**Background**

Service fitters grease trucks, excavators and farm machines from powered pumps that feed a hose at up to 517 bar (7,500 psi). They need a hand-held grease control valve for the end of that hose, with a coupler that grips the grease nipple. One hand should push it on, dispense and take it off. We expect to sell 10,000 a year.

We make lubrication equipment. We have CNC turning and milling, grinding, welding, assembly and pressure testing. Regular suppliers cast, forge, cold head, press, sinter, mould rubber, plastics and metal powder, wind springs, bend tube, heat treat, plate and paint.

**Goals**

- One hand control gives a short shot or continuous flow, and shuts when released.
- Hand force at full pressure is at most 150 N, and the open grip spans at most 75 mm.
- The coupler's mouth reaches at least 180 mm ahead of the grip's centre line and enters gaps 25 mm wide.
- The coupler opens past a 6.5 mm nipple head and closes behind it to 5.9 mm or less. It tilts off by hand.
- A coupler stuck on a blocked nipple can be freed with hand tools.
- The moving seal that wears can be changed with hand tools while the hose stays on.

**Constraints**

- Working pressure is 517 bar; no pressure wall may yield and no joint may leak at 1.5 times that.
- The hose end is 1/4 NPTF male. The valve's outlet is 1/8 NPTF female, so that users can fit their own nozzles.
- Nipples are to DIN 71412, with 6.5 mm heads.
- Grease is NLGI 2, used from -10 to +50 °C, outdoors, in dirt and wet.
- The valve survives a 400 N grip on the control and 60 N sideways at the coupler.
- Mass is at most 1.3 kg.
- Factory cost is at most 30 euros.

## Design

**What 517 bar does to a hand valve**

517 bar is 51.7 N/mm², so every square millimetre that the hand opens against costs 52 N. Proof pressure is 77.6 N/mm². The hand may give 150 N, so the seats must be small and the leverage high. The other loads are a 400 N grip and 60 N at the end of a long reach.

**Shutting with the pressure**

A spool in a close bore is balanced and light to move, but it leaks through its clearance. A ball valve seals but does not shut on release. I choose cone valves that the supply pressure closes.

The two stages come from two valves in line. The rod first pushes the main valve off a 3.5 mm seat, and grease runs through the 2 mm bore of a second valve. After 0.95 mm the main valve lands on that bore and stops the shot. A harder squeeze lifts the second valve off its 4 mm throat for continuous flow.

A metering chamber would give a true dose. But 1 cm³ in an 11 mm bore needs 10.5 mm of piston stroke, plus its own valves and a longer grip. The cost aim rules it out, so the hand times the shot.

The second seat sets the force: 51.7 × π/4 × 4.15² = 700 N, and the springs add about 100 N.

**Leverage from a pivot 12 mm behind the rod**

The fingers' middle is 98 mm below the pivot, so the ratio is 98/12 = 8.2 and the hand gives 800/8.2 = 98 N before friction. A 5 mm throat would ask about 144 N before friction, which leaves too little. So would a pivot 18 mm behind the rod, at 147 N. A pivot at 8 mm gives only 1.4 mm of stroke in 10 degrees, and 0.4 mm of free play plus the 0.95 mm shot use nearly all of it. At 12 mm the stroke is 2.07 mm, which leaves 0.72 mm of lift for the second valve.

The lever is drop forged in C45 and powder coated. The outlet pipe passes through a window in it. A heel lands on a bevel at the body's top corner and ends the travel. Two M8 set screws, one locking the other, set the free play.

**A grip that is also the pressure body**

The body is 25 mm round S355 bar, drilled from both ends. A 30 mm bar would be kinder to the palm but adds 0.22 kg, which takes the estimated 1.18 kg past the limit. A forging with the pivot ears on it would still need every bore cut. For cost I weld on two 3 mm stamped links from one blank, and an investment-cast hand rest. S355 welds readily; the leaded steel of the small turned parts does not.

**The stack below the rod**

A bushing with an M18 x 1.5 thread clamps the hardened seat washer between two copper rings. About 65 Nm gives 65/(0.2 × 0.018) = 18 kN. Proof pressure on the 16.5 mm bore pushes back with 16.6 kN. That leaves 9%, less than thread friction can vary, so leak tests must settle the torque.

The inlet piece screws into the bushing over an O-ring and holds the second valve, its spring and a screwed retainer. Its thread relief is 10.4 mm outside and 8 mm inside, or 35 mm². Tightening to 25 Nm puts 10 kN there, which is 300 MPa before pressure adds to it. S355 has too little left, so this piece and the bushing are quenched and tempered 42CrMo4, turned from hexagon bar.

**A rod that pressure tries to throw out**

Outlet pressure pushes the 3.95 mm rod upward with 51.7 × 12.25 = 630 N. Its 8.5 mm collar stops on a shoulder in the body. Two flats on the collar leave 2.4 mm² open at that shoulder; without them the collar would shut the way up at rest and trap pressure beneath it. A sintered guide steadies the lower end and passes grease through three flutes.

A nitrile V-ring with a leather washer seals the rod under a screwed plug. To change it, the fitter takes off the pressure, pulls the clip and pin, tips the lever forward on the pipe and unscrews the plug.

**Reaching the nipple**

A flexible end would need a second hand, so the extension is a rigid S355 pipe, 10.2 mm outside with a 3 mm wall. It rises 15 degrees and bends down 20 degrees. The coupler's mouth is 209 mm ahead of the grip's axis.

The weakest section is the thread at the port, 9.0 mm at its root round a 4.2 mm bore: 60 N × 198 mm / 68 mm³ = 174 MPa.

**Holding on without locking on**

Grease pushes the nipple out with 51.7 × π/4 × 6² = 1,460 N. Three loose jaws sit in a 45 degree cone. The backs of their lips also slope at 45 degrees, so the nipple spreads them about as hard as its own push closes them. A spring alone would add only 40 N of closing force. I put a ring piston behind the jaws instead, and pressure on its 67 mm² adds 3,450 N.

The lips close to 5.8 mm, which puts them 0.35 mm a side behind the head and leaves 0.1 mm under the limit for tolerances. Lips that closed to 6.1 mm would miss the limit and catch only 0.2 mm a side.

A hollow plunger with its own spring seals on the nipple. The sleeve that carries the cone stays dry and screws onto the fitting.

**Making 10,000 a year**

- Turned pieces need thread reliefs and chamfers. The retainer, plug and ring piston are free-cutting steel.
- The rod and pivot pin are cold headed. The rod, valves, seat and plunger are hardened and ground.
- The jaws are metal injection moulded, so they have an even wall and no undercut along the pull.
- Outside steel is zinc plated, except the lever, rod, adjusting screw and jaws; the plated alloy steel pieces are then baked.
- O-rings, copper rings, set screws and the DIN 6799 clip are bought.

**Order of assembly**

1. Weld the links and hand rest to the body, ream the pivot, finish the gland and plate.
2. With the body upside down, insert rod, spring, guide, copper ring, seat and second copper ring.
3. Fill the inlet piece, join it to the bushing, add the main spring and valve, and screw the unit in.
4. Fit V-ring, washer and plug from above, then the lever, pin and clip.
5. Screw the extension in through the window, then add the coupler, built mouth up.
6. Set and lock the screws, pressure test and label.

**Check against the brief**

- Shot and continuous flow: met as two stages, with springs to shut them. The shot is not a measured dose; grease flows for as long as the lever is held between about 2 and 7 degrees.
- Hand force: about 130 N with friction, an estimate to be tested.
- Grip span: met, at most 62 mm.
- Reach and gap: met, 209 mm, and 21.9 mm over the fitting's corners.
- Opening past the head: met, 7.6 mm at the middle of each jaw and 6.9 mm at its edges.
- Closing to 5.9 mm: met, 5.8 mm.
- Pushing on, holding and tilting off by hand: to be tested before release, because a deeper lip is harder to tilt off.
- Stuck coupler: to be tested. Easing the sleeve about four turns lets the piston's seal leave its bore. At full trapped pressure this takes about 4.9 kN × 0.2 × 15 mm = 15 Nm, so it needs pliers.
- Seal change: met, with the hose on. The plug needs a deep 14 mm socket, because the links, 22 mm apart, leave no room for an open spanner.
- Proof pressure: walls met by calculation. The fitting's 1.4 mm nose sees 348 MPa hoop stress. The inlet piece's relief sees at most about 590 MPa, if all 10 kN of proof load on the bushing's 12.8 mm seal recess adds to the preload. Both are 42CrMo4, which yields at about 750 MPa. The copper rings and other joints are to be tested.
- Threads: met, 1/4 and 1/8 NPTF female.
- NLGI 2 grease across the temperature range: to be tested. The narrowest bore is 2 mm.
- Dirt and wet: zinc and powder coat; to be tested.
- 400 N grip: to be tested. The pivot pin sees about 1.6 kN at full pressure, or 16 MPa in double shear.
- 60 N at the coupler: met, 174 MPa against 355. The pipe's thread yields at about 120 N, so a hard lean will bend it.
- Mass: met by calculation, about 1.18 kg.
- Cost: not costed. Bar stock, one link blank, free-cutting steel and catalogue seals serve it, but pieces, plating and assembly must be priced against the 30 euros before release.

design.py (build123d, millimetres) builds the pieces and their assembly, and ends with product, the parts list, where each made piece names the folder of its shop programs. Its other words: bodies: what moves as one, the first standing still; joins: how the copies of a body hold; joints: a tree, each at 0 in the pose drawn; holds_by: the pair that keeps a setting, or hand, or load; stops: copies that meet at the end of a range; followers: pushed along until they touch; springs: their two ends; order: each copy with the way it comes from, and how far; show: about six seconds of the product at work; stands: false if it is held, hung or bolted down; in_place: wound, tied or threaded where it sits; yearly: how many are made in a year; spec: the ratings, loads, sizes and flows of such a product. Part 1 of 2:

FILE: design.py
"""Pistol-grip grease control valve, 517 bar: a shot at part squeeze, continuous flow at full squeeze."""
import math

from build123d import *


PRESSURE = 517  # bar, working

# Threads, as (major diameter, pitch)
NPT_1_4 = (13.45, 1.411)  # inlet, 1/4 NPTF (ASME B1.20.3), at the gauge plane, which is the mouth of the female
NPT_1_8 = (10.13, 0.941)  # outlet and extension, 1/8 NPTF, likewise
TAPER, PIPE_THREAD_DEEP, HAND_TIGHT = 1 / 16, 0.68, 4.1  # on the diameter; in pitches; from the tip of the 1/8 male to its gauge plane
M18, M15, M12, M8, M8_FINE = (18, 1.5), (15, 1), (12, 1), (8, 1.25), (8, 1)
RELIEF_W, RELIEF_DEEP = 2, 0.8  # thread relief, in pitches

# Body; depths count from the end that they are cut from
BODY_D, BODY_L, BODY_FOOT_D, BODY_FOOT_L = 25, 128, 22.5, 14
SEAT_BORE, SEAT_DEPTH, BUSHING_TAP = 16.5, 33.7, 23.5
GUIDE_BORE, GUIDE_DEPTH, SPRING_BORE, SPRING_DEPTH, RISER_D = 11.5, 43.5, 10.5, 67, 7
PLUG_TAP, PLUG_CORE_DEPTH, GLAND_D, GLAND_DEPTH = 16.5, 18, 10, 27.5
FLAT, LINK_FLAT_L, REST_FLAT_L = 11, 20, 41  # three flats at the top take the links and the hand rest
STOP_FLAT = 2.5  # a bevel across the top front corner ends the lever's travel
PORT_H, PORT_RISE = 89.5, 15
PORT_FACE, PORT_FACE_D, PORT_TAP, PORT_CORE_DEPTH = 11.5, 11.5, 8, 9.5  # a spot face, so far from the body's axis, is the thread's mouth
LABEL_T, LABEL_FROM, LABEL_H, LABEL_WRAP = 0.2, 15, 50, 358
LABEL_SEAM = 60  # on the far side

# Inlet piece and bushing
INLET_AF, INLET_HEX, INLET_NECK_D, INLET_SHOULDER, INLET_SPIGOT, INLET_L = 18, 19, 15.5, 24, 44, 45
INLET_TAP, INLET_CORE_DEPTH = 12.5, 15.5  # a hose end goes in 10 to 11.4
RETAINER_TAP, CHAMBER_D, CHAMBER_DEPTH, THROAT_D, THROAT_FLARE = 25, 7, 42.5, 4, 1
BUSHING_AF, BUSHING_HEX, BUSHING_L = 20, 6, 34
BUSHING_NOSE_D, BUSHING_NOSE, RECESS_D, RECESS, INLET_TAP_DEPTH = 16.2, 28, 12.8, 2.5, 21
INLET_TURN, BUSHING_TURN, FITTING_TURN = 30, 10, 20  # where the hexagons stand once tight
GASKET = (16, 12.2, 1.35)  # outside, hole, thickness: DIN 7603 12 x 16 x 1.5 as tightened, shut in by the seat bore
INLET_SEAL, PISTON_SEAL, PLUNGER_SEAL = (10, 1.5), (8, 1.5), (6, 1)  # O-rings, as (bore, cord)

# Valves and rod
RETAINER_L, RETAINER_HEAD_D, RETAINER_HEAD, RETAINER_KEY = 10, 10, 2, 3
SECOND_AF, SECOND_D, SECOND_PILOT_D, SECOND_NOSE_D, SECOND_BORE = 5, 6.8, 3.4, 2.8, 2
SECOND_PILOT, SECOND_SEAT, SECOND_L, SECOND_POINT = 2, 6.5, 10.3, 118
MAIN_AF, MAIN_D, MAIN_STEM_D, MAIN_CONE_D, MAIN_TOP_D = 8, 10.8, 5, 7, 2.6
MAIN_STEM, MAIN_CONE, MAIN_L = 5, 10.5, 12.7
GRIP_D, GRIP_L = 7, 1  # the main spring's end coils grip such a boss on the main valve and on the inlet piece
SEAT_D, SEAT_T, SEAT_HOLE, SEAT_LAND = 16.3, 4, 3.5, 0.15  # both seats have this land
GUIDE_D, GUIDE_L, GUIDE_HOLE, FLUTES, FLUTE_W, FLUTE_R = GUIDE_BORE - 0.2, 10, 4.1, 3, 2, 3.8
ROD_HOLE, ROD_D, ROD_L, ROD_CROWN, ROD_END_D = 4, 3.95, 112, 16, 3.6
ROD_TIP_D, ROD_TIP, ROD_TAPER, COLLAR_D, COLLAR_AF, COLLAR_T = 2.5, 6.5, 1.5, 8.5, 6, 3
FREE_PLAY = 0.4  # between rod and main valve
PLUG_AF, PLUG_HEAD, PLUG_L = 14, 4, 25
PLUG_NOSE_D, PLUG_NOSE = GLAND_D - 0.1, 6
V_RING_H, V_RING_FLARE, V_RING_LIP, V_RING_NOTCH = 4, 0.3, 0.7, 2
BACKING = (GLAND_D, ROD_HOLE, 2)

# Links, hand rest and lever. Outlines are corners (x, z, radius); links and lever count from the pivot.
PIVOT_X, PIVOT_Z, LINK_T, PIN_HEAD_D, PIN_HEAD_H, PIN_RIM = 12, 173, 3, 12, 3.8, 0.6
PIVOT_HOLE, PIN_D, PIN_PLAY, PIN_TAIL = 8, 7.9, 0.2, 3
CLIP = (14, 7, 0.9)  # outside, groove, thickness: E-clip DIN 6799 7
LINK_OUTLINE = [(8.5, 8.5, 8), (-4.5, 8.5, 8), (-17.5, -9, 25), (-17, -34, 9), (0, -34, 8), (2.5, -10, 4), (8.5, -5, 7)]
REST_W, REST_EDGE = 12, 2.4
REST_OUTLINE = [(0, 0, 0), (17, 0, 8), (25, -4.5, 8), (38, -7, 2.6), (26, 2.5, 12), (18, 5, 6), (18, 22, 40), (16.5, 41, 14), (0, 41, 0)]
LEVER_TRAVEL, LEVER_DRAFT, LEVER_ROUND = 10, 7, 0.65
EYE_D, EYE_W, EYE_EDGE = 16.5, 21, 1.5  # between the links
LEVER_RIBS = [  # sections from eye to tip: front (x, z), back (x, z), width
    ((0, 7), (0, -6.5), 19), ((-6.5, 12.5), (-6, -7.5), 20), ((-14.5, 15.5), (-12, -8), 20.5), ((-23.5, 14.5), (-18, -8), 21),
    ((-32, 9), (-24, -9), 21), ((-41, 3), (-30, -12.5), 21), ((-47.5, -5), (-36, -17), 21), ((-57, -11), (-41.5, -21.5), 21),
    ((-65.5, -18), (-46.5, -26.5), 21.5), ((-72.5, -26), (-50, -32.5), 22), ((-74.5, -35), (-49.5, -39), 22), ((-72.5, -44.5), (-46, -45), 21),
    ((-64, -51.5), (-42, -51), 19.5), ((-56, -58), (-40, -58), 19.5), ((-55, -67), (-40.5, -67), 20.5), ((-57, -76), (-42.5, -76), 21.5),
    ((-58.5, -85), (-44, -85), 22), ((-59, -94), (-45.5, -94), 22), ((-58.5, -103), (-46.5, -103), 22), ((-58, -112), (-47.5, -112), 22),
    ((-58, -121), (-48.5, -121), 21), ((-59.5, -130), (-50.5, -130), 18.5), ((-61, -138), (-53, -138), 14.5), ((-60, -143), (-55, -143), 6)]
RIDGE = (-52.5, -12.5, 9, 19)  # low ridge across the front of the head: x, z, diameter, width
HEEL = (-28.5, -8.5, 11, 14)  # under the head; milled flat, it lands on the body's bevel
WINDOW_W, WINDOW_RISE = 12.5, 8.5  # the pipe lies at the bottom of the window and rises in it
NOTCH_FROM, NOTCH_TO, NOTCH_TOP, NOTCH_CORNER = -24.5, -5, -6, 4.5  # clears the plug
ADJUSTER_X, ADJUSTER_LEAN = -1.5, 5.5  # the screw's point is level with the pivot, and square to the rod at mid-stroke
ADJUSTER_L, JAM_L, SCREW_KEY = 8, 6, 4  # the jam screw locks the adjusting screw from above

# Extension
PIPE_D, PIPE_LONG, PIPE_SHORT, PIPE_BEND, PIPE_R = 10.2, 128, 27.5, 20, 40
PIPE_WALL, PIPE_THREAD_L, PIPE_ENGAGED = 3, 9, 6.5  # wrenched 2.5 turns past hand tight

# Coupler for the 6.5 head of a DIN 71412 grease nipple; lengths count from the mouth
SLEEVE_D, SLEEVE_L, MOUTH_D = 18, 32, 8.4
BANDS, BAND_W, BAND_DEEP = (9, 20), 1, 0.2  # shallow grooves; the band at the mouth is knurled
CONE_FROM, CONE_ANGLE, JAW_BORE, JAW_BORE_TO, SLEEVE_TAP = 0.8, 45, 11, 5.5, 14
FITTING_AF, FITTING_SPIGOT, FITTING_HEX, FITTING_L, FITTING_TAIL_D = 19, 23, 30.5, 37, 13
FITTING_NOSE_D, FITTING_NOSE, POCKET_D, POCKET, PASSAGE_D = 13.8, 11, 11, 20, 3  # the pocket is the piston's cylinder
JAWS, JAW_SPAN, JAW_D, JAW_INSIDE_D, JAW_LIP_D, JAW_SET_BACK = 3, 119, 9.2, 6.8, 5.8, 0.4
PISTON_FROM, PISTON_D, PISTON_L, PISTON_HOLE, FLANGE_D, FLANGE_T = 6, POCKET_D - 0.05, 11, 6, 13, 1.5
PISTON_GROOVE, PLUNGER_GROOVE = (8.4, 7, 2), (7.7, 2, 1.4)  # in the piston, for the two O-rings: diameter, start, width
PLUNGER_D, PLUNGER_HEAD_D, PLUNGER_TAIL_D, PLUNGER_BORE, PLUNGER_CUP_D = PISTON_HOLE - 0.04, 7.4, 4.8, 3, 5
PLUNGER_STEM, PLUNGER_HEAD, PLUNGER_L = 13.5, 15, 22.5

# Heights in the product
SEAT_Z = INLET_SHOULDER + BUSHING_L + GASKET[2]
GUIDE_Z = SEAT_Z + SEAT_T
BODY_Z = GUIDE_Z + GASKET[2] - SEAT_DEPTH
BODY_TOP = BODY_Z + BODY_L
SECOND_SLOPE = 1 / math.tan(math.radians(SECOND_POINT / 2))
SECOND_Z = CHAMBER_DEPTH - SECOND_SEAT
RETAINER_TOP = INLET_CORE_DEPTH - RETAINER_HEAD + RETAINER_L
MAIN_Z = SEAT_Z - MAIN_CONE - (MAIN_CONE_D - SEAT_HOLE) / 2 + SEAT_LAND
ROD_Z = MAIN_Z + MAIN_L + FREE_PLAY
ROD_TOP = ROD_Z + ROD_L
COLLAR_TOP = BODY_Z + SPRING_DEPTH - ROD_Z
PLUG_TOP = BODY_TOP + PLUG_HEAD
PORT_Z = BODY_Z + PORT_H
SPRING_FROM = PISTON_FROM + PISTON_L
PLUNGER_FROM = SPRING_FROM - PLUNGER_STEM
FITTING_FROM = SLEEVE_L - FITTING_SPIGOT
COUPLER_L = FITTING_FROM + FITTING_L
PIN_GRIP = 2 * (FLAT + LINK_T)
PIN_CROWN = (PIN_HEAD_D ** 2 / 4 + (PIN_HEAD_H - PIN_RIM) ** 2) / (2 * (PIN_HEAD_H - PIN_RIM))

# Travels
TRAVEL, LEAN = math.radians(LEVER_TRAVEL), math.radians(ADJUSTER_LEAN)
CROWN_DROP = PIVOT_Z - ROD_TOP + ROD_CROWN  # from the pivot down to the centre of the rod's crown
CROWN_OFF = CROWN_DROP * math.cos(LEAN) + PIVOT_X * math.sin(LEAN)  # the same, square to the screw's point
STROKE = CROWN_OFF / math.cos(TRAVEL - LEAN) + PIVOT_X * math.tan(TRAVEL - LEAN) - CROWN_DROP
GUIDE_FLOAT = BODY_Z + GUIDE_DEPTH - GUIDE_Z - GUIDE_L
SHOT_LIFT = MAIN_Z - SECOND_Z - SECOND_L
SHOT_DROP = CROWN_DROP + FREE_PLAY + SHOT_LIFT
SHOT_ANGLE = math.degrees(LEAN + math.acos(CROWN_OFF / math.hypot(PIVOT_X, SHOT_DROP)) - math.atan2(PIVOT_X, SHOT_DROP))
PISTON_TRAVEL = FITTING_FROM - PISTON_FROM - FLANGE_T
PLUNGER_TRAVEL = FITTING_FROM + POCKET - PLUNGER_FROM - PLUNGER_L
JAW_OPENING = (JAW_BORE - JAW_D) / 2
CONE_SLOPE = math.tan(math.radians(CONE_ANGLE))

# Springs, as (wire, outside, active coils, free length, fitted length)
ROD_SPRING = (1.2, 8.4, 10, 30, ROD_Z + COLLAR_TOP - COLLAR_T - GUIDE_Z - GUIDE_L)
MAIN_SPRING = (0.9, 8.6, 3.5, 11.5, MAIN_Z + MAIN_STEM - INLET_SPIGOT)
STRONG_SPRING = (0.9, 5.4, 8, 17.5, SECOND_Z + SECOND_PILOT - RETAINER_TOP)
COUPLER_SPRING = (1.2, 10.2, 3.5, 17, FITTING_FROM + POCKET - SPRING_FROM)
PLUNGER_SPRING = (0.8, 6.8, 4.5, 14, FITTING_FROM + POCKET - PLUNGER_FROM - PLUNGER_HEAD)


def core(thread):
    return thread[0] - thread[1]


def pipe_major(thread, depth):
    """Of a pipe thread, so far past its gauge plane."""
    return thread[0] - TAPER * depth


def pipe_core(thread, depth):
    return pipe_major(thread, depth) - 2 * PIPE_THREAD_DEEP * thread[1]


def pipe_port(thread, length, depth, mouth=0, way=1):
    """The turned outline of a female pipe thread from its mouth inward, and of the tapered core beyond it."""
    steps = [(thread[0], 0), (pipe_major(thread, length), length), (pipe_core(thread, length), length), (pipe_core(thread, depth), depth)]
    return [(d, mouth + way * z) for d, z in steps]


def corners(across_flats):
    """A round size just over the corners of a hexagon."""
    return math.ceil(across_flats / math.cos(math.radians(30)) + 0.1)


# Turned outlines, as (diameter, z) from the bottom up
BODY_OUT = [(BODY_FOOT_D - 1, 0), (BODY_FOOT_D, 0.5), (BODY_FOOT_D, BODY_FOOT_L - 1), (BODY_D, BODY_FOOT_L + 0.5), (BODY_D, BODY_L - 1), (BODY_D - 2, BODY_L)]
BODY_IN = [(M18[0], 0), (M18[0], BUSHING_TAP), (SEAT_BORE, BUSHING_TAP), (SEAT_BORE, SEAT_DEPTH), (GUIDE_BORE + 0.6, SEAT_DEPTH), (GUIDE_BORE, SEAT_DEPTH + 0.8),
           (GUIDE_BORE, GUIDE_DEPTH), (SPRING_BORE, GUIDE_DEPTH), (SPRING_BORE, SPRING_DEPTH), (RISER_D, SPRING_DEPTH), (RISER_D, BODY_L - GLAND_DEPTH), (GLAND_D, BODY_L - GLAND_DEPTH), (GLAND_D, BODY_L - PLUG_CORE_DEPTH - 1.5),
           (core(M12), BODY_L - PLUG_CORE_DEPTH), (core(M12), BODY_L - PLUG_TAP), (M12[0], BODY_L - PLUG_TAP), (M12[0], BODY_L)]
INLET_OUT = [(INLET_AF - 1, 0), (corners(INLET_AF), 2), (corners(INLET_AF), INLET_HEX - 2), (INLET_NECK_D, INLET_HEX + 0.5), (INLET_NECK_D, INLET_SHOULDER),
             (M12[0], INLET_SHOULDER), (M12[0], INLET_SPIGOT - 0.8), (M12[0] - 1.6, INLET_SPIGOT), (GRIP_D, INLET_SPIGOT), (GRIP_D, INLET_L - 0.3), (GRIP_D - 0.3, INLET_L)]
INLET_IN = [*pipe_port(NPT_1_4, INLET_TAP, INLET_CORE_DEPTH), (M8_FINE[0], INLET_CORE_DEPTH), (M8_FINE[0], RETAINER_TAP), (CHAMBER_D, RETAINER_TAP), (CHAMBER_D, CHAMBER_DEPTH),
            (THROAT_D + 2 * SEAT_LAND, CHAMBER_DEPTH), (THROAT_D, CHAMBER_DEPTH + SEAT_LAND * SECOND_SLOPE), (THROAT_D, INLET_L - THROAT_FLARE), (THROAT_D + 2 * THROAT_FLARE, INLET_L)]
PORT_IN = [(PORT_FACE_D, BODY_D), (PORT_FACE_D, PORT_FACE), *pipe_port(NPT_1_8, PORT_TAP, PORT_CORE_DEPTH, PORT_FACE, -1)]
BUSHING_OUT = [(BUSHING_AF - 1, 0), (corners(BUSHING_AF), 2), (corners(BUSHING_AF), BUSHING_HEX - 1), (BUSHING_AF, BUSHING_HEX), (M18[0], BUSHING_HEX),
               (M18[0], BUSHING_NOSE - 0.9), (BUSHING_NOSE_D, BUSHING_NOSE), (BUSHING_NOSE_D, BUSHING_L - 0.2), (BUSHING_NOSE_D - 0.4, BUSHING_L)]
BUSHING_IN = [(RECESS_D + 0.8, 0), (RECESS_D, 0.7), (RECESS_D, RECESS), (M12[0], RECESS), (M12[0], INLET_TAP_DEPTH), (core(M12), INLET_TAP_DEPTH),
              (core(M12), BUSHING_L - 0.5), (core(M12) + 1, BUSHING_L)]
RETAINER_OUT = [(RETAINER_HEAD_D, 0), (RETAINER_HEAD_D, RETAINER_HEAD), (M8_FINE[0], RETAINER_HEAD), (M8_FINE[0], RETAINER_L - 0.6), (M8_FINE[0] - 1.2, RETAINER_L)]
SECOND_OUT = [(SECOND_PILOT_D, 0), (SECOND_PILOT_D, SECOND_PILOT), (SECOND_D, SECOND_PILOT),
              *[(d, SECOND_SEAT - ((d - THROAT_D) / 2 - SEAT_LAND) * SECOND_SLOPE) for d in (SECOND_D, SECOND_NOSE_D)], (SECOND_NOSE_D, SECOND_L)]
MAIN_OUT = [(MAIN_STEM_D, 0), (MAIN_STEM_D, MAIN_STEM - 2 * GRIP_L), (GRIP_D, MAIN_STEM - GRIP_L), (GRIP_D, MAIN_STEM), (MAIN_D - 1, MAIN_STEM), (MAIN_D, MAIN_STEM + 0.5),
            (MAIN_D, MAIN_CONE - 1), (MAIN_CONE_D, MAIN_CONE), (MAIN_TOP_D, MAIN_L)]
SEAT_IN = [(SEAT_HOLE + 2 * SEAT_LAND, 0), (SEAT_HOLE, SEAT_LAND), (SEAT_HOLE, SEAT_T)]
ROD_OUT = [(ROD_TIP_D, 0), (ROD_TIP_D, ROD_TIP), (ROD_D, ROD_TIP + ROD_TAPER), (ROD_D, COLLAR_TOP - COLLAR_T), (COLLAR_D, COLLAR_TOP - COLLAR_T),
           (COLLAR_D, COLLAR_TOP), (ROD_D, COLLAR_TOP), (ROD_D, ROD_L - 0.8), (ROD_END_D, ROD_L - ROD_CROWN + math.sqrt(ROD_CROWN ** 2 - ROD_END_D ** 2 / 4))]
PIN_OUT = [(PIN_D - 1, -PIN_GRIP - PIN_TAIL), (PIN_D, 0.5 - PIN_GRIP - PIN_TAIL), (PIN_D, 0), (PIN_HEAD_D, 0), (PIN_HEAD_D, PIN_RIM)]
PIN_GROOVE = (-PIN_GRIP - PIN_PLAY - CLIP[2] - 0.05, -PIN_GRIP - PIN_PLAY)
PLUG_OUT = [(PLUG_NOSE_D - 0.6, 0), (PLUG_NOSE_D, 0.3), (PLUG_NOSE_D, PLUG_NOSE), (M12[0], PLUG_NOSE + 1), (M12[0], PLUG_L - PLUG_HEAD),
            (corners(PLUG_AF), PLUG_L - PLUG_HEAD), (corners(PLUG_AF), PLUG_L - 0.9), (PLUG_AF, PLUG_L)]
SLEEVE_OUT = [(SLEEVE_D - 3, 0), (SLEEVE_D, 1.5), (SLEEVE_D, SLEEVE_L - 0.4), (SLEEVE_D - 0.8, SLEEVE_L)]
SLEEVE_IN = [(MOUTH_D, 0), (MOUTH_D, CONE_FROM), (JAW_BORE, CONE_FROM + (JAW_BORE - MOUTH_D) / 2 / CONE_SLOPE), (JAW_BORE, JAW_BORE_TO), (core(M15), JAW_BORE_TO),
             (core(M15), SLEEVE_L - SLEEVE_TAP), (M15[0], SLEEVE_L - SLEEVE_TAP), (M15[0], SLEEVE_L)]
FITTING_OUT = [(FITTING_NOSE_D - 0.4, 0), (FITTING_NOSE_D, 0.2), (FITTING_NOSE_D, FITTING_NOSE), (M15[0], FITTING_NOSE + 0.6), (M15[0], FITTING_SPIGOT), (FITTING_AF - 0.5, FITTING_SPIGOT),
               (corners(FITTING_AF), FITTING_SPIGOT + 1.3), (corners(FITTING_AF), FITTING_HEX - 1.3), (FITTING_AF - 1.5, FITTING_HEX), (FITTING_TAIL_D, FITTING_L)]
FITTING_IN = [(POCKET_D + 1, 0), (POCKET_D, 1.4), (POCKET_D, POCKET), (PASSAGE_D, POCKET), (PASSAGE_D, FITTING_L - PORT_CORE_DEPTH),
              *pipe_port(NPT_1_8, PORT_TAP, PORT_CORE_DEPTH, FITTING_L, -1)[::-1]]
PISTON_OUT = [(FLANGE_D - 0.4, 0), (FLANGE_D, 0.2), (FLANGE_D, FLANGE_T), (PISTON_D, FLANGE_T), (PISTON_D, PISTON_L - 0.3), (PISTON_D - 0.4, PISTON_L)]
PISTON_IN = [(PISTON_HOLE, 0), (PISTON_HOLE, PLUNGER_GROOVE[1]), PLUNGER_GROOVE[:2], (PLUNGER_GROOVE[0], sum(PLUNGER_GROOVE[1:])), (PISTON_HOLE, sum(PLUNGER_GROOVE[1:])),
             (PISTON_HOLE, PISTON_L - 0.2), (PISTON_HOLE + 0.4, PISTON_L)]
PLUNGER_OUT = [(PLUNGER_CUP_D + 0.4, 0), (PLUNGER_D, 0.8), (PLUNGER_D, PLUNGER_STEM), (PLUNGER_HEAD_D, PLUNGER_STEM), (PLUNGER_HEAD_D, PLUNGER_HEAD),
               (PLUNGER_TAIL_D, PLUNGER_HEAD), (PLUNGER_TAIL_D, PLUNGER_L)]

PIPE_TIP = [(pipe_major(NPT_1_8, HAND_TIGHT), 0), (PIPE_D, -HAND_TIGHT - (PIPE_D - NPT_1_8[0]) / TAPER)]  # the thread's crests, as far as they lie within the pipe

PLUNGER_IN = [(PLUNGER_CUP_D, 0), (PLUNGER_BORE, (PLUNGER_CUP_D - PLUNGER_BORE) / 2), (PLUNGER_BORE, PLUNGER_L)]


def turn(outline, mode=Mode.ADD, at=Pos()):
    """Revolves a turned outline about the z of a place, into the part that is being built."""
    with BuildSketch(Plane.XZ) as half:
        Polygon((0, outline[0][1]), *[(d / 2, z) for d, z in outline], (0, outline[-1][1]), align=None)
    revolve(at * half.sketch, Axis.Z.located(at), mode=mode)


def flat_bar(across_flats, length, sides=6):
    """A length of hexagon bar with a corner toward x, or of square bar with a flat toward x."""
    with BuildSketch() as bar:
        RegularPolygon(across_flats / 2, sides, major_radius=False, rotation=45 * (sides == 4))
    return Solid.extrude(bar.face(), (0, 0, length))


def groove(d, deep, z, width):
    with BuildSketch(Plane.XY.offset(z)) as ring:
        Circle(d / 2 + 0.1)
        Circle(d / 2 - deep, mode=Mode.SUBTRACT)
    extrude(ring.sketch, width, mode=Mode.SUBTRACT)


def relief(thread, shoulder, side):
    """A thread's relief groove, above (1) or below (-1) its shoulder."""
    groove(thread[0], RELIEF_DEEP * thread[1], shoulder, side * RELIEF_W * thread[1])


def rounded(outline):
    """A flat outline from its corners and their radii."""
    with BuildSketch() as flat:
        Polygon(*[(x, y) for x, y, _ in outline], align=None)
        for x, y, radius in outline:
            if radius:
                fillet(flat.vertices().sort_by_distance((x, y, 0))[0], radius)
    return flat.sketch


def make_ring(outside, hole, thickness):
    with BuildPart() as ring:
        with BuildSketch():
            Circle(outside / 2)
            Circle(hole / 2, mode=Mode.SUBTRACT)
        extrude(amount=thickness)
    return ring.part


def make_o_ring(bore, cord):
    """Drawn free."""
    with BuildPart() as ring:
        Torus((bore + cord) / 2, cord / 2)
    return ring.part


def make_spring(wire, outside, coils, free, fitted):
    return make_ring(outside, outside - 2 * wire, fitted)


PORT_WAY = Vector(-math.cos(math.radians(PORT_RISE)), 0, math.sin(math.radians(PORT_RISE)))
PORT_AT = Pos(0, 0, PORT_H) * Rot(0, PORT_RISE - 90, 0)
STOP = Plane((STOP_FLAT - BODY_D / 2, 0, BODY_L), x_dir=(1, 0, 1), z_dir=(-1, 0, 1))


def make_body():
    with BuildPart() as body:
        turn(BODY_OUT)
        turn(BODY_IN, Mode.SUBTRACT)
        with BuildSketch(Plane.XY.offset(BODY_L)):
            with Locations((0, FLAT + 2), (0, -FLAT - 2)):
                Rectangle(BODY_D, 4)
        extrude(amount=-LINK_FLAT_L, mode=Mode.SUBTRACT)
        with BuildSketch(Plane.XY.offset(BODY_L)):
            with Locations((FLAT + 2, 0)):
                Rectangle(4, BODY_D)
        extrude(amount=-REST_FLAT_L, mode=Mode.SUBTRACT)
        split(bisect_by=STOP, keep=Keep.BOTTOM)
        turn(PORT_IN, Mode.SUBTRACT, PORT_AT)  # outlet, 1/8 NPTF female
    return body.part


def make_link():
    """One of the two ears that carry the pivot; its foot is welded to a flat of the body."""
    with BuildPart() as link:
        with BuildSketch():
            add(rounded(LINK_OUTLINE))
            Circle(PIVOT_HOLE / 2, mode=Mode.SUBTRACT)
        extrude(amount=LINK_T)
    return link.part


def make_hand_rest():
    with BuildPart() as rest:
        with BuildSketch(Plane.XZ):
            add(rounded(REST_OUTLINE))
        extrude(amount=REST_W / 2, both=True)
        fillet([e for e in rest.edges() if abs(e.center().Y) > 1 and e.center().X > 1], REST_EDGE)
    return rest.part


def make_lever_forging():
    """The lever as it leaves the dies, which part at y = 0."""
    lean = math.tan(math.radians(LEVER_DRAFT))
    with BuildPart() as forging:
        for front, back, width in LEVER_RIBS:
            a, b = Vector(front[0], 0, front[1]), Vector(back[0], 0, back[1])
            deep, wide = (a - b).length / 2, width / 2
            side, radius = deep - lean * wide, LEVER_ROUND * min(deep, wide)
            with BuildSketch(Plane((a + b) / 2, x_dir=a - b, z_dir=(a - b).cross(Vector(0, 1, 0)))):
                add(rounded([(deep, 0, 0), (side, wide, radius), (-side, wide, radius), (-deep, 0, 0), (-side, -wide, radius), (side, -wide, radius)]))
        loft()
        side = EYE_D / 2 - lean * EYE_W / 2
        with BuildSketch():
            add(rounded([(0, -EYE_W / 2, 0), (side, -EYE_W / 2, EYE_EDGE), (EYE_D / 2, 0, 0), (side, EYE_W / 2, EYE_EDGE), (0, EYE_W / 2, 0)]))
        revolve(axis=Axis.Y)
        for x, z, d, width in (RIDGE, HEEL):
            with BuildSketch(Plane((x, 0, z))):
                Ellipse(d / 2, width / 2)
                split(bisect_by=Plane.YZ)
            revolve(axis=Axis((x, 0, z), (0, 1, 0)))
    return forging.part


WINDOW = Plane(Vector(-PIVOT_X, 0, PORT_Z - PIVOT_Z), x_dir=(PORT_WAY.Z, 0, -PORT_WAY.X), z_dir=PORT_WAY)  # on the pipe's axis
WINDOW_FROM = (WINDOW_W - PIPE_D) / 2
HEEL_FACE = Plane(Rot(0, LEVER_TRAVEL, 0) * Pos(-PIVOT_X, 0, BODY_Z - PIVOT_Z) * STOP.location)
SCREW_AT = Pos(-PIVOT_X, 0, -CROWN_DROP) * Rot(0, ADJUSTER_LEAN, 0) * Pos(ADJUSTER_X, 0, ROD_CROWN)  # its point, from the pivot


def make_lever():
    with BuildPart() as lever:
        add(make_lever_forging())
        with BuildSketch(WINDOW):
            with Locations((WINDOW_FROM + WINDOW_RISE / 2, 0)):
                SlotCenterToCenter(WINDOW_RISE, WINDOW_W)
        extrude(amount=80, mode=Mode.SUBTRACT)
        with BuildSketch(Plane.XZ):
            Circle(PIVOT_HOLE / 2)
            with Locations(((NOTCH_FROM + NOTCH_TO) / 2, NOTCH_TOP)):
                RectangleRounded(NOTCH_TO - NOTCH_FROM, 3 * NOTCH_CORNER, NOTCH_CORNER, align=(Align.CENTER, Align.MAX))
        extrude(amount=EYE_W, both=True, mode=Mode.SUBTRACT)
        with Locations(HEEL_FACE):
            Box(HEEL[2], EYE_W, HEEL[2] / 2, align=(Align.MAX, Align.CENTER, Align.MAX), mode=Mode.SUBTRACT)
        with Locations(SCREW_AT):
            Cylinder(M8[0] / 2, 40, mode=Mode.SUBTRACT)
    return lever.part


PIPE_END = Pos(-PIPE_LONG, 0, -PIPE_R) * Rot(0, -PIPE_BEND, 0) * Pos(-PIPE_SHORT, 0, PIPE_R)
PIPE_TIPS = [Rot(0, 90, 0), PIPE_END * Rot(0, -90, 0)]  # z points out of the pipe


def make_extension():
    with BuildPart() as pipe:
        with BuildLine(Plane.XZ) as path:
            Line((0, 0), (-PIPE_LONG, 0))
            bend = CenterArc((-PIPE_LONG, -PIPE_R), PIPE_R, 90, PIPE_BEND)
            PolarLine(bend @ 1, PIPE_SHORT, 180 + PIPE_BEND)
        with BuildSketch(Plane.YZ):
            Circle(PIPE_D / 2)
            Circle(PIPE_D / 2 - PIPE_WALL, mode=Mode.SUBTRACT)
        sweep(path=path.wire())
        with BuildSketch(Plane.XZ, mode=Mode.PRIVATE) as wedge:
            Polygon(*[(d / 2, z) for d, z in PIPE_TIP], (PIPE_D, 0), align=None)
        for tip in PIPE_TIPS:  # 1/8 NPTF male
            revolve(tip * Plane.XZ.location * wedge.sketch_local, Axis.Z.located(tip), mode=Mode.SUBTRACT)
    return pipe.part


def make_label():
    with BuildPart() as label:
        with BuildSketch(Plane.XZ):
            with Locations((BODY_D / 2, 0)):
                Rectangle(LABEL_T, LABEL_H, align=Align.MIN)
        revolve(axis=Axis.Z, revolution_arc=LABEL_WRAP)
    return label.part


def make_inlet_piece():
    with BuildPart() as inlet:
        add(flat_bar(INLET_AF, INLET_L))
        turn(INLET_OUT, Mode.INTERSECT)
        relief(M12, INLET_SHOULDER, 1)
        turn(INLET_IN, Mode.SUBTRACT)
    return inlet.part


def make_bushing():
    with BuildPart() as bushing:
        add(flat_bar(BUSHING_AF, BUSHING_L))
        turn(BUSHING_OUT, Mode.INTERSECT)
        relief(M18, BUSHING_HEX, 1)
        turn(BUSHING_IN, Mode.SUBTRACT)
    return bushing.part


def make_retainer():
    with BuildPart() as retainer:
        turn(RETAINER_OUT)
        relief(M8_FINE, RETAINER_HEAD, 1)
        add(flat_bar(RETAINER_KEY, RETAINER_L), mode=Mode.SUBTRACT)  # takes the key, and passes the grease
    return retainer.part


def make_second_valve():
    """A shot, timed by the squeeze, runs through its bore until the main valve lands on its nose; pushed off its seat, it lets grease round."""
    with BuildPart() as valve:
        add(flat_bar(SECOND_AF, SECOND_L, 4))  # the corners guide it, the flats pass the grease
        turn(SECOND_OUT, Mode.INTERSECT)
        Hole(SECOND_BORE / 2)
    return valve.part


def make_main_valve():
    with BuildPart() as valve:
        add(flat_bar(MAIN_AF, MAIN_L, 4))
        turn(MAIN_OUT, Mode.INTERSECT)
    return valve.part


def make_seat():
    with BuildPart() as seat:
        turn([(SEAT_D, 0), (SEAT_D, SEAT_T)])
        turn(SEAT_IN, Mode.SUBTRACT)
    return seat.part


def make_guide():
    """It stands loose on the seat, held down by the rod's spring; the flutes pass the grease."""
    with BuildPart() as guide:
        with BuildSketch():
            Circle(GUIDE_D / 2)
            Circle(GUIDE_HOLE / 2, mode=Mode.SUBTRACT)
            with PolarLocations(FLUTE_R / 2, FLUTES):
                SlotOverall(FLUTE_R, FLUTE_W, mode=Mode.SUBTRACT)
        extrude(amount=GUIDE_L)
    return guide.part


def make_rod():
    """Its collar takes the spring, and stops on a shoulder of the body so that pressure can't push the rod out."""
    with BuildPart() as rod:
        with BuildSketch(Plane.XZ):
            with BuildLine():
                side = Polyline((0, ROD_L), (0, 0), *[(d / 2, z) for d, z in ROD_OUT])
                RadiusArc(side @ 1, (0, ROD_L), -ROD_CROWN)
            make_face()
        revolve(axis=Axis.Z)
        with BuildSketch(Plane.XY.offset(COLLAR_TOP)):  # two flats keep the riser open at rest, so that no pressure is trapped under the collar
            with GridLocations(COLLAR_AF + COLLAR_D, 0, 2, 1):
                Rectangle(COLLAR_D, COLLAR_D)
        extrude(amount=-COLLAR_T, mode=Mode.SUBTRACT)
    return rod.part


def make_plug():
    with BuildPart() as plug:
        add(flat_bar(PLUG_AF, PLUG_L))
        turn(PLUG_OUT, Mode.INTERSECT)
        relief(M12, PLUG_L - PLUG_HEAD, -1)
        Hole(ROD_HOLE / 2)
    return plug.part


def make_v_ring():
    """Drawn free: its lips, toward the grease, stand into the rod and the bore."""
    inner, outer = ROD_HOLE / 2, GLAND_D / 2
    with BuildPart() as ring:
        with BuildSketch(Plane.XZ):
            Polygon((inner - V_RING_FLARE, 0), (inner - V_RING_FLARE + V_RING_LIP, 0), ((inner + outer) / 2, V_RING_NOTCH), (outer + V_RING_FLARE - V_RING_LIP, 0),
                    (outer + V_RING_FLARE, 0), (outer, V_RING_H), (inner, V_RING_H), align=None)
        revolve(axis=Axis.Z)
    return ring.part


def make_sleeve():
    """A dry cap, screwed on by hand; eased, it frees a coupler that is stuck under pressure."""
    with BuildPart() as sleeve:
        turn(SLEEVE_OUT)
        turn(SLEEVE_IN, Mode.SUBTRACT)
        for z in BANDS:
            groove(SLEEVE_D, BAND_DEEP, z, BAND_W)
    return sleeve.part


def make_fitting():
    with BuildPart() as fitting:
        add(flat_bar(FITTING_AF, FITTING_L))
        turn(FITTING_OUT, Mode.INTERSECT)
        relief(M15, FITTING_SPIGOT, -1)
        turn(FITTING_IN, Mode.SUBTRACT)
    return fitting.part


def make_jaw():
    """A 45 degree lead-in lets the nipple's head in; the lip closes behind it, and the three jaws meet as a ring."""
    lip, inside, length = JAW_LIP_D / 2, JAW_INSIDE_D / 2, PISTON_FROM - JAW_SET_BACK
    nose, hook = MOUTH_D / 2 - (CONE_FROM - JAW_SET_BACK) * CONE_SLOPE, inside - lip
    with BuildPart() as jaw:
        with BuildSketch(Plane.XZ.rotated((0, 0, -JAW_SPAN / 2))):
            Polygon((inside, 0), (nose, 0), (JAW_D / 2, (JAW_D / 2 - nose) / CONE_SLOPE), (JAW_D / 2, length), (inside, length),
                    (inside, 2 * hook + 0.6), (lip, hook + 0.6), (lip, hook), align=None)
        revolve(axis=Axis.Z, revolution_arc=JAW_SPAN)
    return jaw.part


def make_plunger():
    """Its own spring keeps the cup on the nipple until the grease does."""
    with BuildPart() as plunger:
        turn(PLUNGER_OUT)
        turn(PLUNGER_IN, Mode.SUBTRACT)
    return plunger.part


def make_ring_piston():
    """Spring and grease press it on the jaws; its flange works between the sleeve's shoulder and the fitting's nose."""
    with BuildPart() as piston:
        turn(PISTON_OUT)
        groove(PISTON_D, (PISTON_D - PISTON_GROOVE[0]) / 2, *PISTON_GROOVE[1:])
        turn(PISTON_IN, Mode.SUBTRACT)
    return piston.part


def make_gasket():
    return make_ring(*GASKET)


def make_backing_washer():
    return make_ring(*BACKING)

def make_rod_spring():
    return make_spring(*ROD_SPRING)

def make_main_spring():
    return make_spring(*MAIN_SPRING)


def make_strong_spring():
    return make_spring(*STRONG_SPRING)


def make_coupler_spring():
    return make_spring(*COUPLER_SPRING)


def make_plunger_spring():
    return make_spring(*PLUNGER_SPRING)


def make_clip():
    outside, seat, thickness = CLIP
    with BuildPart() as clip:
        with BuildSketch():
            Circle(outside / 2)
            Circle(seat / 2, mode=Mode.SUBTRACT)
            Rectangle(outside, 0.84 * seat, align=(Align.MIN, Align.CENTER), mode=Mode.SUBTRACT)
        extrude(amount=thickness)
    return clip.part


def make_set_screw(length):
    with BuildPart() as screw:
        turn([(M8[0] - 1.2, -length), (M8[0], 0.6 - length), (M8[0], 0)])
        with Locations((0, 0, -3)):
            add(flat_bar(SCREW_KEY, 3), mode=Mode.SUBTRACT)
    return screw.part


def make_pivot_pin():
    """A clip keeps it. With the pin drawn the lever tips forward on the pipe, and the plug and the rod's seal come out."""
    with BuildPart() as pin:
        with BuildSketch(Plane.XZ):
            with BuildLine():
                side = Polyline((0, PIN_HEAD_H), (0, PIN_OUT[0][1]), *[(d / 2, z) for d, z in PIN_OUT])
                RadiusArc(side @ 1, (0, PIN_HEAD_H), -PIN_CROWN)
            make_face()
        revolve(axis=Axis.Z)
        groove(PIN_D, (PIN_D - CLIP[1]) / 2, PIN_GROOVE[0], PIN_GROOVE[1] - PIN_GROOVE[0])
    return pin.part


# Where the extension starts and ends, and the coupler on it: its z runs from the mouth to the rear
PIPE_AT = Pos(0, 0, PORT_Z) * Rot(0, PORT_RISE, 0) * Pos(PIPE_ENGAGED - PORT_FACE, 0, 0)
COUPLER_AT = PIPE_AT * PIPE_END * Rot(0, 90, 0) * Pos(0, 0, PIPE_ENGAGED - COUPLER_L)
LEVER_AT = Pos(PIVOT_X, 0, PIVOT_Z)
PIN_AT = LEVER_AT * Pos(0, -PIN_GRIP / 2, 0) * Rot(90, 0, 0)
JAW_AT = [COUPLER_AT * Rot(0, 0, 360 / JAWS * k) * Pos(0, 0, JAW_SET_BACK) for k in range(JAWS)]

if __name__ == "__main__":
    gasket, link, jaw = make_gasket(), make_link(), make_jaw()
    assembly = Compound(children=[
        Pos(0, 0, BODY_Z) * make_body(),  # Body-1
        Pos(PIVOT_X, -FLAT, PIVOT_Z) * Rot(90, 0, 0) * link,  # Near link-1
        Pos(PIVOT_X, FLAT + LINK_T, PIVOT_Z) * Rot(90, 0, 0) * link,  # Far link-1
        Pos(FLAT, 0, BODY_TOP - REST_FLAT_L) * make_hand_rest(),  # Hand rest-1
        Pos(0, 0, BODY_Z + LABEL_FROM) * Rot(0, 0, LABEL_SEAM) * make_label(),  # Label-1
        LEVER_AT * make_lever(),  # Lever-1
        PIN_AT * make_pivot_pin(),  # Pivot pin-1
        PIN_AT * Pos(0, 0, PIN_GROOVE[1] - CLIP[2]) * Rot(0, 0, -90) * make_clip(),  # Pivot clip-1
        LEVER_AT * SCREW_AT * Pos(0, 0, ADJUSTER_L) * make_set_screw(ADJUSTER_L),  # Adjusting screw-1
        LEVER_AT * SCREW_AT * Pos(0, 0, ADJUSTER_L + JAM_L) * make_set_screw(JAM_L),  # Jam screw-1
        Pos(0, 0, PLUG_TOP - PLUG_L) * make_plug(),  # Packing plug-1
        Pos(0, 0, PLUG_TOP - PLUG_L - BACKING[2]) * make_backing_washer(),  # Backing washer-1
        Pos(0, 0, PLUG_TOP - PLUG_L - BACKING[2] - V_RING_H) * make_v_ring(),  # V-ring-1
        Pos(0, 0, ROD_Z) * make_rod(),  # Valve rod-1
        Pos(0, 0, GUIDE_Z + GUIDE_L) * make_rod_spring(),  # Rod spring-1
        Pos(0, 0, GUIDE_Z) * make_guide(),  # Rod guide-1
        Pos(0, 0, SEAT_Z) * make_seat(),  # Seat washer-1
        *[Pos(0, 0, z) * gasket for z in (GUIDE_Z, SEAT_Z - GASKET[2])],  # Gasket
        Pos(0, 0, MAIN_Z) * make_main_valve(),  # Main valve-1
        Pos(0, 0, INLET_SPIGOT) * make_main_spring(),  # Main spring-1
        Pos(0, 0, INLET_SHOULDER) * Rot(0, 0, BUSHING_TURN) * make_bushing(),  # Bushing-1
        Rot(0, 0, INLET_TURN) * make_inlet_piece(),  # Inlet piece-1
        Pos(0, 0, INLET_SHOULDER + RELIEF_W / 2) * make_o_ring(*INLET_SEAL),  # Inlet seal-1
        Pos(0, 0, SECOND_Z) * make_second_valve(),  # Second valve-1
        Pos(0, 0, RETAINER_TOP) * make_strong_spring(),  # Strong spring-1
        Pos(0, 0, RETAINER_TOP - RETAINER_L) * make_retainer(),  # Spring retainer-1
        PIPE_AT * make_extension(),  # Extension-1
        COUPLER_AT * make_sleeve(),  # Coupler sleeve-1
        *[place * jaw for place in JAW_AT],  # Jaw
        COUPLER_AT * Pos(0, 0, PISTON_FROM) * make_ring_piston(),  # Ring piston-1
        COUPLER_AT * Pos(0, 0, PISTON_FROM + PISTON_GROOVE[1] + PISTON_GROOVE[2] / 2) * make_o_ring(*PISTON_SEAL),  # Piston seal-1
        COUPLER_AT * Pos(0, 0, PISTON_FROM + PLUNGER_GROOVE[1] + PLUNGER_GROOVE[2] / 2) * make_o_ring(*PLUNGER_SEAL),  # Plunger seal-1
        COUPLER_AT * Pos(0, 0, PLUNGER_FROM) * make_plunger(),  # Sealing plunger-1
        COUPLER_AT * Pos(0, 0, SPRING_FROM) * make_coupler_spring(),  # Coupler spring-1
        COUPLER_AT * Pos(0, 0, PLUNGER_FROM + PLUNGER_HEAD) * make_plunger_spring(),  # Plunger spring-1
        COUPLER_AT * Pos(0, 0, FITTING_FROM) * Rot(0, 0, FITTING_TURN) * make_fitting(),  # Coupler fitting-1
    ])


def point(place, x=0, y=0, z=0):
    return list((place * Pos(x, y, z)).position)


def way(place, x=0, y=0, z=0):
    return list(((place * Pos(x, y, z)).position - place.position).normalized())


def thread(size, male, start, end):
    """start and end are heights on the piece's axis, or points."""
    start, end = ([0, 0, p] if isinstance(p, (int, float)) else list(p) for p in (start, end))
    return {"male": male, "d": size[0], "pitch": size[1], "from": start, "to": end}


def made(folder, material, finish, *threads, **more):
    return {"folder": folder, "material": material, "finish": finish, **({"threads": threads} if threads else {}), **more}


def o_ring(size):
    return {"bought": f"ORING {size[0]}x{size[1]}", "material": "polyurethane rubber, 93 Shore A"}


UP, DOWN, REAR, FRONT = [0, 0, 1], [0, 0, -1], way(COUPLER_AT, z=1), way(COUPLER_AT, z=-1)
JAW_TRAVEL = JAW_OPENING / math.sin(math.radians(CONE_ANGLE))
ZINC, STEEL = "zinc steel", "steel"

product = {
    "name": "Grease control valve",
    "yearly": 10000,
    "pieces": {  # 42CrMo4 that isn't hardened here is bar as sold, quenched and tempered
        "Body": made("body", "structural steel S355", ZINC, thread(M18, False, 0, BUSHING_TAP), thread(M12, False, BODY_L, BODY_L - PLUG_TAP),
                     thread(NPT_1_8, False, point(PORT_AT, z=PORT_FACE), point(PORT_AT, z=PORT_FACE - PORT_TAP))),
        "Near link": made("link", "mild steel S235", ZINC),
        "Far link": made("link", "mild steel S235", ZINC),
        "Hand rest": made("hand_rest", "cast steel", ZINC),
        "Label": made("label", "PVC", "#dcae24 plastic", flexible=True),
        "Lever": made("lever", "steel C45", "#8c0f16 paint", thread(M8, False, point(SCREW_AT, z=ADJUSTER_L + JAM_L), point(SCREW_AT, z=-5))),
        "Pivot pin": made("pivot_pin", "cold-heading steel C10C", ZINC),
        "Pivot clip": {"bought": f"DIN6799 {CLIP[1]}", "finish": ZINC},
        "Adjusting screw": {"bought": f"ISO4026 M8x{ADJUSTER_L}"},
        "Jam screw": {"bought": f"ISO4026 M8x{JAM_L}", "finish": ZINC},
        "Packing plug": made("plug", "free-cutting steel 11SMnPb30", ZINC, thread(M12, True, PLUG_NOSE, PLUG_L - PLUG_HEAD - RELIEF_W)),
        "Backing washer": made("backing_washer", "leather", "brown leather"),
        "V-ring": made("v_ring", "rubber NBR", "black rubber"),
        "Valve rod": made("rod", "alloy steel 42CrMo4", STEEL),
        "Rod spring": made("rod_spring", "spring steel", STEEL),
        "Rod guide": made("guide", "sintered steel", STEEL),
        "Seat washer": made("seat", "bearing steel 100Cr6", STEEL),
        "Gasket": {"bought": "flat sealing ring DIN 7603 12 x 16 x 1.5, copper, for M12", "material": "copper, annealed", "finish": "copper", "grams": 1.12},
        "Main valve": made("main_valve", "alloy steel 42CrMo4", STEEL),
        "Main spring": made("main_spring", "spring steel", STEEL),
        "Bushing": made("bushing", "alloy steel 42CrMo4", ZINC, thread(M18, True, BUSHING_NOSE, BUSHING_HEX + RELIEF_W * M18[1]), thread(M12, False, RECESS, INLET_TAP_DEPTH)),
        "Inlet piece": made("inlet_piece", "alloy steel 42CrMo4", ZINC, thread(M12, True, INLET_SPIGOT, INLET_SHOULDER + RELIEF_W),
                            thread(NPT_1_4, False, 0, INLET_TAP), thread(M8_FINE, False, INLET_CORE_DEPTH, RETAINER_TAP)),
        "Inlet seal": o_ring(INLET_SEAL),
        "Second valve": made("second_valve", "alloy steel 42CrMo4", STEEL),
        "Strong spring": made("strong_spring", "spring steel", STEEL),
        "Spring retainer": made("retainer", "free-cutting steel 11SMnPb30", STEEL, thread(M8_FINE, True, RETAINER_L, RETAINER_HEAD + RELIEF_W)),
        "Extension": made("extension", "structural steel S355", ZINC, *[thread(NPT_1_8, True, point(tip), point(tip, z=-PIPE_THREAD_L)) for tip in PIPE_TIPS]),
        "Coupler sleeve": made("sleeve", "alloy steel 42CrMo4", ZINC, thread(M15, False, SLEEVE_L, SLEEVE_L - SLEEVE_TAP)),
        "Jaw": made("jaw", "alloy steel 42CrMo4", STEEL),
        "Ring piston": made("ring_piston", "free-cutting steel 11SMnPb30", STEEL),
        "Piston seal": o_ring(PISTON_SEAL),
        "Plunger seal": o_ring(PLUNGER_SEAL),
        "Sealing plunger": made("plunger", "alloy steel 42CrMo4", STEEL),
        "Coupler spring": made("coupler_spring", "spring steel", STEEL),
        "Plunger spring": made("plunger_spring", "spring steel", STEEL),
        "Coupler fitting": made("fitting", "alloy steel 42CrMo4", ZINC, thread(M15, True, FITTING_NOSE, FITTING_SPIGOT - RELIEF_W), thread(NPT_1_8, False, FITTING_L, FITTING_L - PORT_TAP)),
    },
    "bodies": {
        "frame": ["Body-1"],
        "lever": ["Lever-1", "Adjusting screw-1", "Jam screw-1"],
        "rod": ["Valve rod-1"],
        "guide": ["Rod guide-1"],
        "main valve": ["Main valve-1"],
        "second valve": ["Second valve-1"],
        "piston": ["Ring piston-1", "Piston seal-1", "Plunger seal-1"],
        "plunger": ["Sealing plunger-1"],
        **{f"jaw {k}": [f"Jaw-{k}"] for k in range(1, JAWS + 1)},
    },
    "joins": [*[[copy, "Body-1", "weld"] for copy in ("Near link-1", "Far link-1", "Hand rest-1")],  # fillets, in a jig that locates from the body's bore
              ["Label-1", "Body-1", "glue"]],
    "joints": [
        {"name": "squeeze", "type": "hinge", "on": "frame", "moves": "lever", "at": [PIVOT_X, 0, PIVOT_Z], "axis": [0, -1, 0], "range": [0, LEVER_TRAVEL], "holds_by": "hand"},  # the rod's spring returns it
        {"name": "rod", "type": "slide", "on": "frame", "moves": "rod", "at": [0, 0, BODY_TOP], "axis": DOWN, "range": [0, STROKE]},
        {"name": "guide", "type": "slide", "on": "frame", "moves": "guide", "at": [0, 0, GUIDE_Z], "axis": UP, "range": [0, GUIDE_FLOAT]},  # in use its spring keeps it down
        {"name": "main valve", "type": "slide", "on": "frame", "moves": "main valve", "at": [0, 0, MAIN_Z + MAIN_STEM], "axis": DOWN, "range": [0, STROKE - FREE_PLAY]},
        {"name": "second valve", "type": "slide", "on": "frame", "moves": "second valve", "at": [0, 0, SECOND_Z + SECOND_PILOT], "axis": DOWN, "range": [0, STROKE - FREE_PLAY - SHOT_LIFT]},
        {"name": "piston", "type": "slide", "on": "frame", "moves": "piston", "at": point(COUPLER_AT, z=PISTON_FROM), "axis": REAR, "range": [0, PISTON_TRAVEL]},
        {"name": "plunger", "type": "slide", "on": "piston", "moves": "plunger", "at": point(COUPLER_AT, z=PISTON_FROM), "axis": REAR, "range": [0, PLUNGER_TRAVEL]},  # the nipple pushes it back; its range holds with the piston forward
        # The jaws lie loose in the cone; pushing onto a nipple, or tilting off it, drives all three back. Each has a slide along the cone
        *[{"name": f"jaw {k}", "type": "slide", "on": "frame", "moves": f"jaw {k}", "at": point(place, x=JAW_D / 2), "axis": way(place, x=CONE_SLOPE, z=1), "range": [0, JAW_TRAVEL]}
          for k, place in enumerate(JAW_AT, 1)],
    ],
